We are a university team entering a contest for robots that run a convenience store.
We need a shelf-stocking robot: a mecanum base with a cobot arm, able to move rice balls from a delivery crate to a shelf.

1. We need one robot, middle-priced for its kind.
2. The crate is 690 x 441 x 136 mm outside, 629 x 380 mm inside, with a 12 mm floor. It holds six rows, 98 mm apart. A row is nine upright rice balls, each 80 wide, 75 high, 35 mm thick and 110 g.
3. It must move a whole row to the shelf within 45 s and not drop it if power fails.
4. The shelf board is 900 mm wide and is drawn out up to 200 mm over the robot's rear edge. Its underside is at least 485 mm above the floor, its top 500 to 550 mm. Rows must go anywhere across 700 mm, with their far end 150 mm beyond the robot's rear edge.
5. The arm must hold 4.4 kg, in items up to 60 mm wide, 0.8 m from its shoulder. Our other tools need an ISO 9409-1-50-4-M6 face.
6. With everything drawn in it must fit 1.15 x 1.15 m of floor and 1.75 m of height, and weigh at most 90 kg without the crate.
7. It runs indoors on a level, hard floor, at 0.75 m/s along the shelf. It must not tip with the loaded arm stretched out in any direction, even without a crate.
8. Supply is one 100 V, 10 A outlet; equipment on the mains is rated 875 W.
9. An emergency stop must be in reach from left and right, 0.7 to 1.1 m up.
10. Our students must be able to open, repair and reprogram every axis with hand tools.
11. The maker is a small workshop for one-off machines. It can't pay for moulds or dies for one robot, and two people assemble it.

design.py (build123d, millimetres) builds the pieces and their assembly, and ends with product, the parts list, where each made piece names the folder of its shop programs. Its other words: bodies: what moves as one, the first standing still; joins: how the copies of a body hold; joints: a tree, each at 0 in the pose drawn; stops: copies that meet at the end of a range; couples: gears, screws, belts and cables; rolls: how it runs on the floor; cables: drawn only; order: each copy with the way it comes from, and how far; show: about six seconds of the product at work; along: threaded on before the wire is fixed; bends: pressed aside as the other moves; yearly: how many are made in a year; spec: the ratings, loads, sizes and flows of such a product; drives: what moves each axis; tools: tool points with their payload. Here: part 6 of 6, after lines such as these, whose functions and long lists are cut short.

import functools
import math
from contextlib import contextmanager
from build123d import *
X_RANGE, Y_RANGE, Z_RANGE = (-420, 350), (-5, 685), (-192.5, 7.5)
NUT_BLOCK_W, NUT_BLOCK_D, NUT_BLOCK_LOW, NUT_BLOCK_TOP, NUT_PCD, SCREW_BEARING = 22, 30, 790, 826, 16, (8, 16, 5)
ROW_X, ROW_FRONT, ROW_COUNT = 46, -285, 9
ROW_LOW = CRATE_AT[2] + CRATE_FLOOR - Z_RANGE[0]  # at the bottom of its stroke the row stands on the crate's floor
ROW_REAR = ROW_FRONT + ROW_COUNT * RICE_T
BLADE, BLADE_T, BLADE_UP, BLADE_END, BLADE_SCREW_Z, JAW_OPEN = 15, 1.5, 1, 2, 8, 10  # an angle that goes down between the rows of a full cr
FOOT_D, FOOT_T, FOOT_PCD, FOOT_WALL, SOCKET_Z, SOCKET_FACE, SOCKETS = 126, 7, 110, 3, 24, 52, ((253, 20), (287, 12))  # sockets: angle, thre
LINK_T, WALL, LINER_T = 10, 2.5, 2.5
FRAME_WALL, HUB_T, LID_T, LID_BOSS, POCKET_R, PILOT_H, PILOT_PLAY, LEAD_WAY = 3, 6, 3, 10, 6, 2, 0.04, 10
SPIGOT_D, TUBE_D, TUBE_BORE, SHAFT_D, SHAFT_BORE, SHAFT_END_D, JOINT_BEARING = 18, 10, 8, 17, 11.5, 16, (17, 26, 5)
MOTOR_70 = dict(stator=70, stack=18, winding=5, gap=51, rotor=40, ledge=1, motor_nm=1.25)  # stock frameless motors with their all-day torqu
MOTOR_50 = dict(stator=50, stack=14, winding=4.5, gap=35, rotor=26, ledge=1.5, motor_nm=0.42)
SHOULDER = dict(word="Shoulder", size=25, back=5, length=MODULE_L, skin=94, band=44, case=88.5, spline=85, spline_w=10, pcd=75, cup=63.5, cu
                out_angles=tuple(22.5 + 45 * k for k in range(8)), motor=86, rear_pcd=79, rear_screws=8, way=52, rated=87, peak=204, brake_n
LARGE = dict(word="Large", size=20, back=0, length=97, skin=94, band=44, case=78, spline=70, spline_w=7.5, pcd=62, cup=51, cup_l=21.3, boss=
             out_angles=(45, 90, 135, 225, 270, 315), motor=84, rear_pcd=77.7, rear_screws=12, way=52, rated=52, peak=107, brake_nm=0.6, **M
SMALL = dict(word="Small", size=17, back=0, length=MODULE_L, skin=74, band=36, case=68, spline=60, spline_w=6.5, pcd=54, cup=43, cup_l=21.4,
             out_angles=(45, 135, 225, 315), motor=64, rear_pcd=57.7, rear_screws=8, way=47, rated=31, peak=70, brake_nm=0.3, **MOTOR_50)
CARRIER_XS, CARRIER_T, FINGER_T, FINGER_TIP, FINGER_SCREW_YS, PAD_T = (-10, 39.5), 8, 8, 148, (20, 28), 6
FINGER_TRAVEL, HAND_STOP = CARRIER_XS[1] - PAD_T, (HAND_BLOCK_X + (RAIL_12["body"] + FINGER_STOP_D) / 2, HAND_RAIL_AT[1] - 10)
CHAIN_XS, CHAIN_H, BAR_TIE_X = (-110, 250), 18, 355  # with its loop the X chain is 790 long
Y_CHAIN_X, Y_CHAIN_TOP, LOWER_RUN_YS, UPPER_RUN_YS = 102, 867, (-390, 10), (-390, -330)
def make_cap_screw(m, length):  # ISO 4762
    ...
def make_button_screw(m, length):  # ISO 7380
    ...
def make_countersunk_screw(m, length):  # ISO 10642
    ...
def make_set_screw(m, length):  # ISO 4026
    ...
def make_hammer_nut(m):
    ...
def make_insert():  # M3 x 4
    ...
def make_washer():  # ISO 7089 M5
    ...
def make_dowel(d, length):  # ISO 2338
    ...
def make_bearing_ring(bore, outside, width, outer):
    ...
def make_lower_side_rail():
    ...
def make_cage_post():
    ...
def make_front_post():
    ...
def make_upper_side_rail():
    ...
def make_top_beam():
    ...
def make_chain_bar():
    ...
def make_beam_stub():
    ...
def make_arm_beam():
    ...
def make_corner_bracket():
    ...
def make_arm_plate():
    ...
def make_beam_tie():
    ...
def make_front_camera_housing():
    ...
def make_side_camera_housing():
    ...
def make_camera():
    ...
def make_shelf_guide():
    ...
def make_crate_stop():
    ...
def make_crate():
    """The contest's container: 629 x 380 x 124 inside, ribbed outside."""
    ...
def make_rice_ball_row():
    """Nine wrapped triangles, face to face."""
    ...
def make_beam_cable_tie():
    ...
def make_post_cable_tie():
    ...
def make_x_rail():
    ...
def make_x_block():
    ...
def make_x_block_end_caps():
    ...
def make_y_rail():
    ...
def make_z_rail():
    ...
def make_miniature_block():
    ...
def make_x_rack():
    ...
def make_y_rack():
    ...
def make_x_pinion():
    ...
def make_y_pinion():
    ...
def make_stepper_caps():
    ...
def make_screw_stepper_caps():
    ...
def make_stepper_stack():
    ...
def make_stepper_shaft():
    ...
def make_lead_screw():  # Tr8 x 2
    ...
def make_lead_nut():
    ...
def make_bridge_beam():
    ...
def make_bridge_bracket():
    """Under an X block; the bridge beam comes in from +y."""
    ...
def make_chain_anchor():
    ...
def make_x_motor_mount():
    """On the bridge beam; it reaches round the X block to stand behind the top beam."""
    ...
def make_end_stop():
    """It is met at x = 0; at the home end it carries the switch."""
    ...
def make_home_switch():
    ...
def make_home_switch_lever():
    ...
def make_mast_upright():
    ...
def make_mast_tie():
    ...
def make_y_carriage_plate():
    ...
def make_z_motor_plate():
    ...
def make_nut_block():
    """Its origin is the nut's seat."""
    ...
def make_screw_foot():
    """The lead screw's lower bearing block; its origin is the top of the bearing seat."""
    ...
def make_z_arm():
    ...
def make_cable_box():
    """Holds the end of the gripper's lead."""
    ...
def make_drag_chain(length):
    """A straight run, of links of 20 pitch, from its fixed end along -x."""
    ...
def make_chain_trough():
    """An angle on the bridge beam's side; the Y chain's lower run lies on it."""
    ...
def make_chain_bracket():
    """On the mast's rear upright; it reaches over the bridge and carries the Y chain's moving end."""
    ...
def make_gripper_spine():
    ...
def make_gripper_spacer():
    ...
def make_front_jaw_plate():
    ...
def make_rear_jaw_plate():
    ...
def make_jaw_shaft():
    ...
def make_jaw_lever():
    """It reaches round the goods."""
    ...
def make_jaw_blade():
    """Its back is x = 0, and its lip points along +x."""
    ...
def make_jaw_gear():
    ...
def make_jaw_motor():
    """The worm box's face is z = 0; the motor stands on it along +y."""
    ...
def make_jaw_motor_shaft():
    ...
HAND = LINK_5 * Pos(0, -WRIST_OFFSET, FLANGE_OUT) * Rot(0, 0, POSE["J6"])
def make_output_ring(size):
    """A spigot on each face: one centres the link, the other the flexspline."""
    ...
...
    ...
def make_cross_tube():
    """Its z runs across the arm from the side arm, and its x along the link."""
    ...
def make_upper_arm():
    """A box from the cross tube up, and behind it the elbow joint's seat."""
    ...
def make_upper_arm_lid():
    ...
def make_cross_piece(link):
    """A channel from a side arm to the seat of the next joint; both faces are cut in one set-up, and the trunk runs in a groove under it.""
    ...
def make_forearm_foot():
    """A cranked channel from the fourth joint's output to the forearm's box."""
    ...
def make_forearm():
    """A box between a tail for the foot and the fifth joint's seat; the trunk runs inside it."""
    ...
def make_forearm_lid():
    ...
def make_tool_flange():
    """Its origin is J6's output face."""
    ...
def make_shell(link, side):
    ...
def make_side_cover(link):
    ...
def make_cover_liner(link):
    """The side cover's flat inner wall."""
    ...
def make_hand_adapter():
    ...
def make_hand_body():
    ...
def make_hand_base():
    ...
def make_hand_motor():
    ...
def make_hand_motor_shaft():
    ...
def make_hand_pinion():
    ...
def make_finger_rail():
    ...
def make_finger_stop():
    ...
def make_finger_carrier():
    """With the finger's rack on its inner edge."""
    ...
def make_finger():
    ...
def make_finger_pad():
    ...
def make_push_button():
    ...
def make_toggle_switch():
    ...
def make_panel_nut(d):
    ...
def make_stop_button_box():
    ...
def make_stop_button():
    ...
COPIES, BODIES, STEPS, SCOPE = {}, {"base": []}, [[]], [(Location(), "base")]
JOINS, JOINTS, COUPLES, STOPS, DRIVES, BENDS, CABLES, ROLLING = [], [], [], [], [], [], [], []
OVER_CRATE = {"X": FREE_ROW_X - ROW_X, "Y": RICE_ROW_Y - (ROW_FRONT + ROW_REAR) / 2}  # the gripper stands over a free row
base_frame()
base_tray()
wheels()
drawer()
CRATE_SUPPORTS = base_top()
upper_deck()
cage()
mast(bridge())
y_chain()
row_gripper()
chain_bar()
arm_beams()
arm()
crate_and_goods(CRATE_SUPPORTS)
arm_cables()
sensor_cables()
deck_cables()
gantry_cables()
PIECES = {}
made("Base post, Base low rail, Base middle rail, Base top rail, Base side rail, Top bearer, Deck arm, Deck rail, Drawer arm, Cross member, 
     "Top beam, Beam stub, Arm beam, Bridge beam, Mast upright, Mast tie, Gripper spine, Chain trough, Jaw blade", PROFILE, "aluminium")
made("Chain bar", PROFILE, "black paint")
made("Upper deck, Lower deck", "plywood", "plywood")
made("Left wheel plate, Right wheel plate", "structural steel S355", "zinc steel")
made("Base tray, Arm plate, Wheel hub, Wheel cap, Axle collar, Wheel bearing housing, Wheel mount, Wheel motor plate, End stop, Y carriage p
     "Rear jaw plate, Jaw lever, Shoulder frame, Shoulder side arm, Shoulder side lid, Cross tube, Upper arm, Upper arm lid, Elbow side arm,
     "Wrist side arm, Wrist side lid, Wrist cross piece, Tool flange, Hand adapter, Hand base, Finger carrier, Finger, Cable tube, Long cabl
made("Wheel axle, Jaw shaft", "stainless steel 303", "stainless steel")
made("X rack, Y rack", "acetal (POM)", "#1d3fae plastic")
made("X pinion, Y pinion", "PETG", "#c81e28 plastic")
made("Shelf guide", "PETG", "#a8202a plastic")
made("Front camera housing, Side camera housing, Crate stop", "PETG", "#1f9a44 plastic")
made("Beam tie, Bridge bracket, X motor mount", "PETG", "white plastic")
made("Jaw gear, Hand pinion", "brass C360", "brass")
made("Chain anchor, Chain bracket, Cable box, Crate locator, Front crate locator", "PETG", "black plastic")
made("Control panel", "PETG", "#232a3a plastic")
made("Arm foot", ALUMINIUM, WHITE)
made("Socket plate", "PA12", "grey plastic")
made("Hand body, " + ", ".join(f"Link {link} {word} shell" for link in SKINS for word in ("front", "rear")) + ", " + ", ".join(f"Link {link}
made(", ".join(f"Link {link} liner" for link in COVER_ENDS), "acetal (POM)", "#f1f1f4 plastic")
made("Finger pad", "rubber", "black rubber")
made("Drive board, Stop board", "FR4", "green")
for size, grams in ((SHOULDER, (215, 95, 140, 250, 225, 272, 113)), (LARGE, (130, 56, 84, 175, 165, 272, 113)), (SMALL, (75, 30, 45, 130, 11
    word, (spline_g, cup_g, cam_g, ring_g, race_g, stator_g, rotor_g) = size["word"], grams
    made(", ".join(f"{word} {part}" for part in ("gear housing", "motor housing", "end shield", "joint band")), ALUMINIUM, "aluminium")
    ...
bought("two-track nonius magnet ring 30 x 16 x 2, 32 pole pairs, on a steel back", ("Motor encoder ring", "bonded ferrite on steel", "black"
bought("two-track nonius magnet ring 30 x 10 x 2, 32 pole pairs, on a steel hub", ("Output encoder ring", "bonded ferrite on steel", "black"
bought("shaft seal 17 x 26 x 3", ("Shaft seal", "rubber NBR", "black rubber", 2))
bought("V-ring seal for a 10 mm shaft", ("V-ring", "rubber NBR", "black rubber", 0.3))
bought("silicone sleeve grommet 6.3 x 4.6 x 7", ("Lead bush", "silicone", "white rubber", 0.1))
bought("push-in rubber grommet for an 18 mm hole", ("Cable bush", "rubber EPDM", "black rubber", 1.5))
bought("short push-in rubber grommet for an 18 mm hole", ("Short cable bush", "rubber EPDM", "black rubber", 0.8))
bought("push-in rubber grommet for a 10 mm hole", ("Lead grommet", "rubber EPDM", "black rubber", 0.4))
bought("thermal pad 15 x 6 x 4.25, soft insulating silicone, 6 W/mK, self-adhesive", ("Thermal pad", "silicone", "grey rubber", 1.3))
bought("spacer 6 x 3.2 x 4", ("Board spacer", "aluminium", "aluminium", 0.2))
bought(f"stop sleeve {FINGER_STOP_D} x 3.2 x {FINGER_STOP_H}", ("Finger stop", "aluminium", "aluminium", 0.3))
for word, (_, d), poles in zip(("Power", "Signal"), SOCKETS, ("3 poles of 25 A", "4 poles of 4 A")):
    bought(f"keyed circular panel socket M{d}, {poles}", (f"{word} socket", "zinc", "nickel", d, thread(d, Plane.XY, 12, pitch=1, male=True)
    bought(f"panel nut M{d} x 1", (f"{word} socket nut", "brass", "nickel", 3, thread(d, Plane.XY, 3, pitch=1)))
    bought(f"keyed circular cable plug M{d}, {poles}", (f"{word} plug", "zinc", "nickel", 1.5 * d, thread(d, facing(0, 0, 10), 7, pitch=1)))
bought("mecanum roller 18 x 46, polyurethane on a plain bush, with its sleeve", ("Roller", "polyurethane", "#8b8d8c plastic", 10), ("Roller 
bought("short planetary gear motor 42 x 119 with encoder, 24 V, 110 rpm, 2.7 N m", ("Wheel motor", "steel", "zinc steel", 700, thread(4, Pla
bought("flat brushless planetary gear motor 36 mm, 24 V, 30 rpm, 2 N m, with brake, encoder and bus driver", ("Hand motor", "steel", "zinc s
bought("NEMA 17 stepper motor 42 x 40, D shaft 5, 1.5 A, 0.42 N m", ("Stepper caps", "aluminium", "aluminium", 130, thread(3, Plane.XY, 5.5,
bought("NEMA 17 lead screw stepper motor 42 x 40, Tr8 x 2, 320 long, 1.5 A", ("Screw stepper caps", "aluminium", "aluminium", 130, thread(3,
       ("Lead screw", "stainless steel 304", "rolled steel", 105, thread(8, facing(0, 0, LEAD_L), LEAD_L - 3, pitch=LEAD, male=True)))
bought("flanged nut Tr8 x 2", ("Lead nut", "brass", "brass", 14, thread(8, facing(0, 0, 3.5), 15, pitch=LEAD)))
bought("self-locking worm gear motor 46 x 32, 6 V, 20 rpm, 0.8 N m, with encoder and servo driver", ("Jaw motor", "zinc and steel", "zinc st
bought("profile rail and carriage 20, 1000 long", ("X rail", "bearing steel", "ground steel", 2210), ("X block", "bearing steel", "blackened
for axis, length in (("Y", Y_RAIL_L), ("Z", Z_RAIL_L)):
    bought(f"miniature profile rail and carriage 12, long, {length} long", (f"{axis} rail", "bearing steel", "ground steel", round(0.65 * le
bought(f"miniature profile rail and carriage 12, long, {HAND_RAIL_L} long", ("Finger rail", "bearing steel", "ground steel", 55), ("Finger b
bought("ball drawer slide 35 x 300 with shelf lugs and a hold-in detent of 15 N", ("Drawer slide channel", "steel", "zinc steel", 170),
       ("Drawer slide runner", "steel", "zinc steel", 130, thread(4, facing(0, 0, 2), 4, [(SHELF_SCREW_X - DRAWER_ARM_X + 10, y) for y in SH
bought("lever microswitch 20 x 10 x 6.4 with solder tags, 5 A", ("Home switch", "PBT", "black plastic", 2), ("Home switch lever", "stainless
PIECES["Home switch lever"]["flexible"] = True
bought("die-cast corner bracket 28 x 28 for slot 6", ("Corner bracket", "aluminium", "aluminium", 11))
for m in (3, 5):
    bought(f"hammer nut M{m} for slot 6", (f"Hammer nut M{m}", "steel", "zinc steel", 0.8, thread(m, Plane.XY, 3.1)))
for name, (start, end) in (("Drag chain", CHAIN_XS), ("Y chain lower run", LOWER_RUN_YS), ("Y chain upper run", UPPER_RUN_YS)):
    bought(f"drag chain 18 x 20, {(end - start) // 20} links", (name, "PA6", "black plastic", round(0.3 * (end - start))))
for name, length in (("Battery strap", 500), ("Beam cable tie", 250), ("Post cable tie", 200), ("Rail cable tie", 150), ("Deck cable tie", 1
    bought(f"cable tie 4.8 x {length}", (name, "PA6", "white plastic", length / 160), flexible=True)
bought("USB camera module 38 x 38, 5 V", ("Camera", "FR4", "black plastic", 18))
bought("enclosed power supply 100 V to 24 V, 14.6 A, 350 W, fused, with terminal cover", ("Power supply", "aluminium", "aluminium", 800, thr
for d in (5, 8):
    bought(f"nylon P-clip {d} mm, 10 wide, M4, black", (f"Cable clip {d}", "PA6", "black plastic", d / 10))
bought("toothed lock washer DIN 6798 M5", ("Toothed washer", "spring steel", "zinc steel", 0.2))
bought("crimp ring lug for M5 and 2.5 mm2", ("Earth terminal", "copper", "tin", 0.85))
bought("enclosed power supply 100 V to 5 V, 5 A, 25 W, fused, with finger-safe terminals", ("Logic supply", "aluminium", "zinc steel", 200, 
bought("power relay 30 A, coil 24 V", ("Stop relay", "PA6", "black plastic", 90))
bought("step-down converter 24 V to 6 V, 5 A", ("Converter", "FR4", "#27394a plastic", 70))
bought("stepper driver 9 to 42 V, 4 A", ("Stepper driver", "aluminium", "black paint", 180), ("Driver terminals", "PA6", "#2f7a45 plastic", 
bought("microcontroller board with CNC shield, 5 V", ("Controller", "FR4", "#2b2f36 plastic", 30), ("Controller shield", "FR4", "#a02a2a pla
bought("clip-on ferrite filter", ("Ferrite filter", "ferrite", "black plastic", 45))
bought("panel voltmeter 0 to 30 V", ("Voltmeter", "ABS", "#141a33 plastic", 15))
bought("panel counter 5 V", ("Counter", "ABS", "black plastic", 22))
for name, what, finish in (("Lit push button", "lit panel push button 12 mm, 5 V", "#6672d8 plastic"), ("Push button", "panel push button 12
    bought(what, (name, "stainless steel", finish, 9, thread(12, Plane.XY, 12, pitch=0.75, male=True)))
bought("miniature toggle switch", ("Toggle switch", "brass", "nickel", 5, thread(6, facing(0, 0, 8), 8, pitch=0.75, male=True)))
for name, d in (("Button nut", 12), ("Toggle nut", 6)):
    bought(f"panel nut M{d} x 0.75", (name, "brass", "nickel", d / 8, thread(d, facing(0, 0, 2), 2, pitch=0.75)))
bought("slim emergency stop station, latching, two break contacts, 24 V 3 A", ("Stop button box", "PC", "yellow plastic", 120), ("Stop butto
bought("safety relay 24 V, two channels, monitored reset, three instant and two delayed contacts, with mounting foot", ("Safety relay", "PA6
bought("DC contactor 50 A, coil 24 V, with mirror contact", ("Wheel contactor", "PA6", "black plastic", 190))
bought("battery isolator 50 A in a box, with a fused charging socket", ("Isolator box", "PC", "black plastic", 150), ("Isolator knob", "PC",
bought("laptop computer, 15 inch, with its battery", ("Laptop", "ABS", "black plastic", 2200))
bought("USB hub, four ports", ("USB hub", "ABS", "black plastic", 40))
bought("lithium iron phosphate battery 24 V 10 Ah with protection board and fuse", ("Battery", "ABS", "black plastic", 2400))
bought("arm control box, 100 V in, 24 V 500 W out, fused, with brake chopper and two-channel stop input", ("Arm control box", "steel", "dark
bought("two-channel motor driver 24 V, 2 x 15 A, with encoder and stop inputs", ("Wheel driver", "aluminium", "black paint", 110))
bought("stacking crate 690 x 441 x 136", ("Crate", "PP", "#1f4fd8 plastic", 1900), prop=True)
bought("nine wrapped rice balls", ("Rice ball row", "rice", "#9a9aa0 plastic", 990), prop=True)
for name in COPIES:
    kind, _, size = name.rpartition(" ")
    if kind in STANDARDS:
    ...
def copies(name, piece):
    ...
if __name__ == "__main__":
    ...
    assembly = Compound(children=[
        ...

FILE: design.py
        *copies("Lit push button", make_push_button()),  # Lit push button
        *copies("Button nut", make_panel_nut(12)),  # Button nut
        *copies("Push button", make_push_button()),  # Push button
        *copies("Toggle switch", make_toggle_switch()),  # Toggle switch
        *copies("Toggle nut", make_panel_nut(6)),  # Toggle nut
        *copies("Lower side rail", make_lower_side_rail()),  # Lower side rail
        *copies("Front post", make_front_post()),  # Front post
        *copies("Cage post", make_cage_post()),  # Cage post
        *copies("Upper side rail", make_upper_side_rail()),  # Upper side rail
        *copies("Corner bracket", make_corner_bracket()),  # Corner bracket
        *copies("Shelf guide", make_shelf_guide()),  # Shelf guide
        *copies("Post cable tie", make_post_cable_tie()),  # Post cable tie
        *copies("Crate stop", make_crate_stop()),  # Crate stop
        *copies("Top beam", make_top_beam()),  # Top beam
        *copies("X rail", make_x_rail()),  # X rail
        *copies("X block", make_x_block()),  # X block
        *copies("X block end caps", make_x_block_end_caps()),  # X block end caps
        *copies("Bridge beam", make_bridge_beam()),  # Bridge beam
        *copies("Hammer nut M3", make_hammer_nut(3)),  # Hammer nut M3
        *copies("Y rail", make_y_rail()),  # Y rail
        *copies("Y block", make_miniature_block()),  # Y block
        *copies("Cap screw M3x8", make_cap_screw(3, 8)),  # Cap screw M3x8
        *copies("End stop", make_end_stop()),  # End stop
        *copies("Home switch", make_home_switch()),  # Home switch
        *copies("Home switch lever", make_home_switch_lever()),  # Home switch lever
        *copies("Cap screw M2x10", make_cap_screw(2, 10)),  # Cap screw M2x10
        *copies("Y rack", make_y_rack()),  # Y rack
        *copies("Chain trough", make_chain_trough()),  # Chain trough
        *copies("Washer M5", make_washer()),  # Washer M5
        *copies("Bridge bracket", make_bridge_bracket()),  # Bridge bracket
        *copies("X motor mount", make_x_motor_mount()),  # X motor mount
        *copies("Stepper caps", make_stepper_caps()),  # Stepper caps
        *copies("Stepper stack", make_stepper_stack()),  # Stepper stack
        *copies("Stepper shaft", make_stepper_shaft()),  # Stepper shaft
        *copies("Cap screw M3x10", make_cap_screw(3, 10)),  # Cap screw M3x10
        *copies("X rack", make_x_rack()),  # X rack
        *copies("X pinion", make_x_pinion()),  # X pinion
        *copies("Insert M3x4", make_insert()),  # Insert M3x4
        *copies("Set screw M3x6", make_set_screw(3, 6)),  # Set screw M3x6
        *copies("Chain anchor", make_chain_anchor()),  # Chain anchor
        *copies("Y carriage plate", make_y_carriage_plate()),  # Y carriage plate
        *copies("Y pinion", make_y_pinion()),  # Y pinion
        *copies("Mast tie", make_mast_tie()),  # Mast tie
        *copies("Mast upright", make_mast_upright()),  # Mast upright
        *copies("Z rail", make_z_rail()),  # Z rail
        *copies("Z block", make_miniature_block()),  # Z block
        *copies("Cap screw M2x14", make_cap_screw(2, 14)),  # Cap screw M2x14
        *copies("Screw foot", make_screw_foot()),  # Screw foot
        *copies("Cap screw M5x40", make_cap_screw(5, 40)),  # Cap screw M5x40
        *copies("Bearing 688 inner ring", make_bearing_ring(*SCREW_BEARING, False)),  # Bearing 688 inner ring
        *copies("Bearing 688 outer ring", make_bearing_ring(*SCREW_BEARING, True)),  # Bearing 688 outer ring
        *copies("Cap screw M3x6", make_cap_screw(3, 6)),  # Cap screw M3x6
        *copies("Nut block", make_nut_block()),  # Nut block
        *copies("Lead nut", make_lead_nut()),  # Lead nut
        *copies("Z arm", make_z_arm()),  # Z arm
        *copies("Cap screw M3x30", make_cap_screw(3, 30)),  # Cap screw M3x30
        *copies("Cable box", make_cable_box()),  # Cable box
        *copies("Z motor plate", make_z_motor_plate()),  # Z motor plate
        *copies("Screw stepper caps", make_screw_stepper_caps()),  # Screw stepper caps
        *copies("Screw stepper stack", make_stepper_stack()),  # Screw stepper stack
        *copies("Lead screw", make_lead_screw()),  # Lead screw
        *copies("Cap screw M5x16", make_cap_screw(5, 16)),  # Cap screw M5x16
        *copies("Chain bracket", make_chain_bracket()),  # Chain bracket
        *copies("Y chain lower run", make_drag_chain(LOWER_RUN_YS[1] - LOWER_RUN_YS[0])),  # Y chain lower run
        *copies("Cap screw M4x12", make_cap_screw(4, 12)),  # Cap screw M4x12
        *copies("Y chain upper run", make_drag_chain(UPPER_RUN_YS[1] - UPPER_RUN_YS[0])),  # Y chain upper run
        *copies("Gripper spacer", make_gripper_spacer()),  # Gripper spacer
        *copies("Gripper spine", make_gripper_spine()),  # Gripper spine
        *copies("Front jaw plate", make_front_jaw_plate()),  # Front jaw plate
        *copies("Rear jaw plate", make_rear_jaw_plate()),  # Rear jaw plate
        *copies("Jaw motor", make_jaw_motor()),  # Jaw motor
        *copies("Jaw motor shaft", make_jaw_motor_shaft()),  # Jaw motor shaft
        *copies("Button screw M3x10", make_button_screw(3, 10)),  # Button screw M3x10
        *copies("Jaw blade", make_jaw_blade()),  # Jaw blade
        *copies("Jaw lever", make_jaw_lever()),  # Jaw lever
        *copies("Jaw shaft", make_jaw_shaft()),  # Jaw shaft
        *copies("Set screw M3x5", make_set_screw(3, 5)),  # Set screw M3x5
        *copies("Jaw gear", make_jaw_gear()),  # Jaw gear
        *copies("Set screw M4x5", make_set_screw(4, 5)),  # Set screw M4x5
        *copies("Cap screw M5x70", make_cap_screw(5, 70)),  # Cap screw M5x70
        *copies("Chain bar", make_chain_bar()),  # Chain bar
        *copies("Drag chain", make_drag_chain(CHAIN_XS[1] - CHAIN_XS[0])),  # Drag chain
        *copies("Button screw M5x8", make_button_screw(5, 8)),  # Button screw M5x8
        *copies("Beam stub", make_beam_stub()),  # Beam stub
        *copies("Arm beam", make_arm_beam()),  # Arm beam
        *copies("Cap screw M5x80", make_cap_screw(5, 80)),  # Cap screw M5x80
        *copies("Beam cable tie", make_beam_cable_tie()),  # Beam cable tie
        *copies("Arm plate", make_arm_plate()),  # Arm plate
        *copies("Beam tie", make_beam_tie()),  # Beam tie
        *copies("Stop button box", make_stop_button_box()),  # Stop button box
        *copies("Stop button", make_stop_button()),  # Stop button
        *copies("Front camera housing", make_front_camera_housing()),  # Front camera housing
        *copies("Camera", make_camera()),  # Camera
        *copies("Side camera housing", make_side_camera_housing()),  # Side camera housing
        *copies("Arm foot", make_arm_foot()),  # Arm foot
        *copies("Large motor housing", make_motor_housing(LARGE)),  # Large motor housing
        *copies("Bearing 6803 inner ring", make_bearing_ring(*JOINT_BEARING, False)),  # Bearing 6803 inner ring
        *copies("Bearing 6803 outer ring", make_bearing_ring(*JOINT_BEARING, True)),  # Bearing 6803 outer ring
        *copies("Large stator", make_stator(LARGE)),  # Large stator
        *copies("Large rotor shaft", make_rotor_shaft(LARGE)),  # Large rotor shaft
        *copies("Large rotor", make_rotor(LARGE)),  # Large rotor
        *copies("Large end shield", make_end_shield(LARGE)),  # Large end shield
        *copies("Lead bush", make_lead_bush()),  # Lead bush
        *copies("Large brake magnet", make_brake_magnet()),  # Large brake magnet
        *copies("Large brake disc", make_brake_disc()),  # Large brake disc
        *copies("Motor encoder ring", make_motor_encoder_ring()),  # Motor encoder ring
        *copies("Thermal pad", make_thermal_pad()),  # Thermal pad
        *copies("Drive board", make_drive_board()),  # Drive board
        *copies("Cap screw M3x20", make_cap_screw(3, 20)),  # Cap screw M3x20
        *copies("Shaft seal", make_shaft_seal()),  # Shaft seal
        *copies("Large wave generator", make_wave_generator(LARGE)),  # Large wave generator
        *copies("Large circular spline", make_circular_spline(LARGE)),  # Large circular spline
        *copies("Large gear housing", make_gear_housing(LARGE)),  # Large gear housing
        *copies("Large output ring", make_output_ring(LARGE)),  # Large output ring
        *copies("Large outer race", make_outer_race(LARGE)),  # Large outer race
        *copies("Long cable tube", make_cable_tube(MOTOR_70)),  # Long cable tube
        *copies("Cable tube", make_cable_tube(MOTOR_50)),  # Cable tube
        *copies("Large flexspline", make_flexspline(LARGE)),  # Large flexspline
        *copies("V-ring", make_v_ring()),  # V-ring
        *copies("Cap screw M3x45", make_cap_screw(3, 45)),  # Cap screw M3x45
        *copies("Output encoder ring", make_output_encoder_ring()),  # Output encoder ring
        *copies("Large joint band", make_joint_band(LARGE)),  # Large joint band
        *copies("Countersunk screw M3x12", make_countersunk_screw(3, 12)),  # Countersunk screw M3x12
        *copies("Dowel 3x10", make_dowel(3, 10)),  # Dowel 3x10
        *copies("Cap screw M3x16", make_cap_screw(3, 16)),  # Cap screw M3x16
        *copies("Socket plate", make_socket_plate()),  # Socket plate

        *copies("Power socket", make_arm_socket(SOCKETS[0][1])),  # Power socket
        *copies("Power socket nut", make_arm_socket_nut(SOCKETS[0][1])),  # Power socket nut
        *copies("Signal socket", make_arm_socket(SOCKETS[1][1])),  # Signal socket
        *copies("Signal socket nut", make_arm_socket_nut(SOCKETS[1][1])),  # Signal socket nut
        *copies("Countersunk screw M3x6", make_countersunk_screw(3, 6)),  # Countersunk screw M3x6
        *copies("Power plug", make_arm_plug(SOCKETS[0][1])),  # Power plug
        *copies("Signal plug", make_arm_plug(SOCKETS[1][1])),  # Signal plug
        *copies("Shoulder frame", make_shoulder_frame()),  # Shoulder frame
        *copies("Cable bush", make_cable_bush(LINK_T)),  # Cable bush
        *copies("Shoulder motor housing", make_motor_housing(SHOULDER)),  # Shoulder motor housing
        *copies("Shoulder stator", make_stator(SHOULDER)),  # Shoulder stator
        *copies("Shoulder rotor shaft", make_rotor_shaft(SHOULDER)),  # Shoulder rotor shaft
        *copies("Shoulder rotor", make_rotor(SHOULDER)),  # Shoulder rotor
        *copies("Shoulder end shield", make_end_shield(SHOULDER)),  # Shoulder end shield
        *copies("Shoulder brake magnet", make_brake_magnet()),  # Shoulder brake magnet
        *copies("Shoulder brake disc", make_brake_disc()),  # Shoulder brake disc
        *copies("Shoulder wave generator", make_wave_generator(SHOULDER)),  # Shoulder wave generator
        *copies("Shoulder circular spline", make_circular_spline(SHOULDER)),  # Shoulder circular spline
        *copies("Shoulder gear housing", make_gear_housing(SHOULDER)),  # Shoulder gear housing
        *copies("Shoulder output ring", make_output_ring(SHOULDER)),  # Shoulder output ring
        *copies("Shoulder outer race", make_outer_race(SHOULDER)),  # Shoulder outer race
        *copies("Shoulder flexspline", make_flexspline(SHOULDER)),  # Shoulder flexspline
        *copies("Cap screw M3x50", make_cap_screw(3, 50)),  # Cap screw M3x50
        *copies("Shoulder joint band", make_joint_band(SHOULDER)),  # Shoulder joint band
        *copies("Countersunk screw M3x8", make_countersunk_screw(3, 8)),  # Countersunk screw M3x8
        *copies("Link 1 front shell", make_shell(1, -1)),  # Link 1 front shell
        *copies("Button screw M3x8", make_button_screw(3, 8)),  # Button screw M3x8
        *copies("Link 1 rear shell", make_shell(1, 1)),  # Link 1 rear shell
        *copies("Shoulder side arm", make_side_arm(2)),  # Shoulder side arm
        *copies("Lead grommet", make_lead_grommet()),  # Lead grommet
        *copies("Link 2 liner", make_cover_liner(2)),  # Link 2 liner
        *copies("Cross tube", make_cross_tube()),  # Cross tube
        *copies("Dowel 5x12", make_dowel(5, 12)),  # Dowel 5x12
        *copies("Upper arm", make_upper_arm()),  # Upper arm
        *copies("Upper arm lid", make_upper_arm_lid()),  # Upper arm lid
        *copies("Countersunk screw M4x10", make_countersunk_screw(4, 10)),  # Countersunk screw M4x10
        *copies("Short cable bush", make_cable_bush(HUB_T)),  # Short cable bush
        *copies("Shoulder side lid", make_side_lid(2)),  # Shoulder side lid
        *copies("Link 2 cover", make_side_cover(2)),  # Link 2 cover
        *copies("Link 2 rear shell", make_shell(2, 1)),  # Link 2 rear shell
        *copies("Elbow side arm", make_side_arm(3)),  # Elbow side arm
        *copies("Link 3 liner", make_cover_liner(3)),  # Link 3 liner
        *copies("Elbow cross piece", make_cross_piece(3)),  # Elbow cross piece
        *copies("Small motor housing", make_motor_housing(SMALL)),  # Small motor housing
        *copies("Small stator", make_stator(SMALL)),  # Small stator
        *copies("Small rotor shaft", make_rotor_shaft(SMALL)),  # Small rotor shaft
        *copies("Small rotor", make_rotor(SMALL)),  # Small rotor
        *copies("Small end shield", make_end_shield(SMALL)),  # Small end shield
        *copies("Small brake magnet", make_brake_magnet()),  # Small brake magnet
        *copies("Small brake disc", make_brake_disc()),  # Small brake disc
        *copies("Small wave generator", make_wave_generator(SMALL)),  # Small wave generator
        *copies("Small circular spline", make_circular_spline(SMALL)),  # Small circular spline
        *copies("Small gear housing", make_gear_housing(SMALL)),  # Small gear housing
        *copies("Small output ring", make_output_ring(SMALL)),  # Small output ring
        *copies("Small outer race", make_outer_race(SMALL)),  # Small outer race
        *copies("Small flexspline", make_flexspline(SMALL)),  # Small flexspline
        *copies("Small joint band", make_joint_band(SMALL)),  # Small joint band
        *copies("Link 3 front shell", make_shell(3, -1)),  # Link 3 front shell
        *copies("Link 3 rear shell", make_shell(3, 1)),  # Link 3 rear shell
        *copies("Elbow side lid", make_side_lid(3)),  # Elbow side lid
        *copies("Link 3 cover", make_side_cover(3)),  # Link 3 cover
        *copies("Link 2 front shell", make_shell(2, -1)),  # Link 2 front shell
        *copies("Forearm foot", make_forearm_foot()),  # Forearm foot
        *copies("Forearm", make_forearm()),  # Forearm
        *copies("Cap screw M4x16", make_cap_screw(4, 16)),  # Cap screw M4x16
        *copies("Forearm lid", make_forearm_lid()),  # Forearm lid
        *copies("Link 4 front shell", make_shell(4, -1)),  # Link 4 front shell
        *copies("Wrist side arm", make_side_arm(5)),  # Wrist side arm
        *copies("Link 5 liner", make_cover_liner(5)),  # Link 5 liner
        *copies("Wrist cross piece", make_cross_piece(5)),  # Wrist cross piece
        *copies("Link 5 front shell", make_shell(5, -1)),  # Link 5 front shell
        *copies("Link 5 rear shell", make_shell(5, 1)),  # Link 5 rear shell
        *copies("Wrist side lid", make_side_lid(5)),  # Wrist side lid
        *copies("Link 5 cover", make_side_cover(5)),  # Link 5 cover
        *copies("Link 4 rear shell", make_shell(4, 1)),  # Link 4 rear shell
        *copies("Tool flange", make_tool_flange()),  # Tool flange
        *copies("Hand adapter", make_hand_adapter()),  # Hand adapter
        *copies("Dowel 6x12", make_dowel(6, 12)),  # Dowel 6x12
        *copies("Cap screw M6x16", make_cap_screw(6, 16)),  # Cap screw M6x16
        *copies("Hand body", make_hand_body()),  # Hand body
        *copies("Hand base", make_hand_base()),  # Hand base
        *copies("Hand motor", make_hand_motor()),  # Hand motor
        *copies("Hand motor shaft", make_hand_motor_shaft()),  # Hand motor shaft
        *copies("Hand pinion", make_hand_pinion()),  # Hand pinion
        *copies("Finger rail", make_finger_rail()),  # Finger rail
        *copies("Finger block", make_miniature_block()),  # Finger block
        *copies("Finger stop", make_finger_stop()),  # Finger stop
        *copies("Finger carrier", make_finger_carrier()),  # Finger carrier
        *copies("Finger", make_finger()),  # Finger
        *copies("Finger pad", make_finger_pad()),  # Finger pad
        *copies("Crate", make_crate()),  # Crate
        *copies("Rice ball row", make_rice_ball_row()),  # Rice ball row
    ])

product = {
    "name": "Shelf-stocking robot with mecanum base, gantry and six-axis arm",
    "yearly": 1,
    "pieces": PIECES,
    "bodies": BODIES,
    "joins": JOINS,
    "joints": JOINTS,
    "stops": STOPS,
    "couples": COUPLES,
    "bends": BENDS,
    "drives": DRIVES,
    "rolls": {"along": [1, 0, 0], "wheels": ROLLING},  # on its rollers it also moves sideways and turns on the spot
    # Without a crate, and with the rollers touching at their inner ends, 180 N m hold the robot down over its front wheels, 220 to the sides and 347 to the rear; J2's peak is 107.
    # The controller holds the tool to 1 m/s, which adds 14 N m at full stretch; to and from the shelf it drives the base only while the arm is still, and with 0.5 m/s2 at most, which adds 25.
    "tools": [{"on": "Hand base-1", "at": list((HAND * Pos(0, 0, FINGER_TIP - 10)).position), "payload_kg": 4.4},
              {"on": "Gripper spine-1", "at": [ROW_X, (ROW_FRONT + ROW_REAR) / 2, ROW_LOW], "payload_kg": 1}],
    # Supply rails
    #   100 V mains, 10 A, by the trailing lead: to the logic supply, the power supply and the arm's control box, each fused and earthed; the frame has an earth screw of its own.
    #     The lead's far end, with its plug and 10 A breaker, isn't drawn
    #   24 V, 14.6 A, power supply: through the stop relay and the ferrite to three stepper drivers (4 A each); to the converter; through the stop board's 0.75 A fuse to the safety relay and the contactors' coils.
    #   6 V, 5 A, converter: through the stop board and the red lead to the jaw motor (2 A stalled).
    #   5 V, 5 A, logic supply: controller, panel, home switches.
    #   24 V, 21 A, arm control box: the 25 A power plug, then two cores of 2.5 mm2 from board to board through all six hollow joints; the RS-485 pair comes in by the signal plug and runs beside them.
    #   24 V, 30 A, battery: through the isolator and two contactors in series to the two wheel drivers; it is charged at the isolator's socket.
    # Drivers and inputs
    #   X steppers (2 x 1.5 A, in parallel; they face each other, so one has a coil reversed): driver 1. Y stepper: driver 2. Z stepper: driver 3. Their leads go up the front post, through the X chain, and on through the Y chain.
    #   Home switches X, Y, Z and the jaw motor's pulse: controller, by the spiral-wrapped bundle.
    #   J1 to J6: a drive board in each joint, behind its own 20 A fuse, with the motor's three phases (J2: 16 A rated, 20 A peak; the others less), the brake's coil (0.25 A) and both encoder chips.
    #     J2 takes 400 W at its rated torque and 144 deg/s; the control box shares out its 500 W, and its chopper takes what braking gives back.
    #   Hand motor and its brake: its own driver, at the trunk's end.
    #   Wheel motors (7 A stalled) and their encoders: one channel of a wheel driver each, by a six-core lead.
    #   Cameras: USB hub and laptop. The laptop reaches the control box by the blue lead, the controller and the wheel drivers by USB.
    #   Stop buttons: two channels to the safety relay, which stays off until the panel's last button resets it. At once it opens both stop inputs of the control box, which ramps the arm down and then closes the brakes,
    #     and the stop board's loop, which drops the stop relay and the jaw motor's supply and has both wheel drivers brake. Two seconds later, when the base stands, both contactors open.
    #     If the mains fail, the friction brakes slip at 100, 60 and 30 N m at the joint, under each reducer's peak, and the worm keeps the jaws shut.
    "cables": CABLES,
    "order": STEPS[0],
    "show": [{"move": {"roll": 160, **OVER_CRATE, "J1": 20, "J2": 40, "J3": -35, "J5": -20}, "seconds": 1.2},
             {"move": {"Z": Z_RANGE[0], "J1": 0, "J2": 85, "J3": -75, "J4": 40, "J6": -90}, "seconds": 1.2},
             {"move": {"right jaw": -JAW_OPEN, "J4": 0, "J5": 10}, "seconds": 0.5},
             {"move": {"right jaw": 0, "finger 1": FINGER_TRAVEL - 10}, "seconds": 0.5},
             {"move": {"Z": 0, "J1": -60, "J2": 45, "J3": -45, "J6": 0}, "seconds": 1.2},
             {"move": {"X": -250, "Y": 640, "J1": 30, "J2": 90, "J3": -90, "J4": -45}, "seconds": 1.4},
             {"move": {"roll": 0, "X": 0, "Y": 0, "finger 1": 0, "J1": 0, "J2": 0, "J3": 0, "J4": 0, "J5": 0}, "seconds": 1.5}],
    "spec": {"grams": 70000, "volts": 100, "watts": 875, "mates": [["Tool flange-1", "PCD 50"], ["Z motor plate-1", "NEMA 17"]]},
}
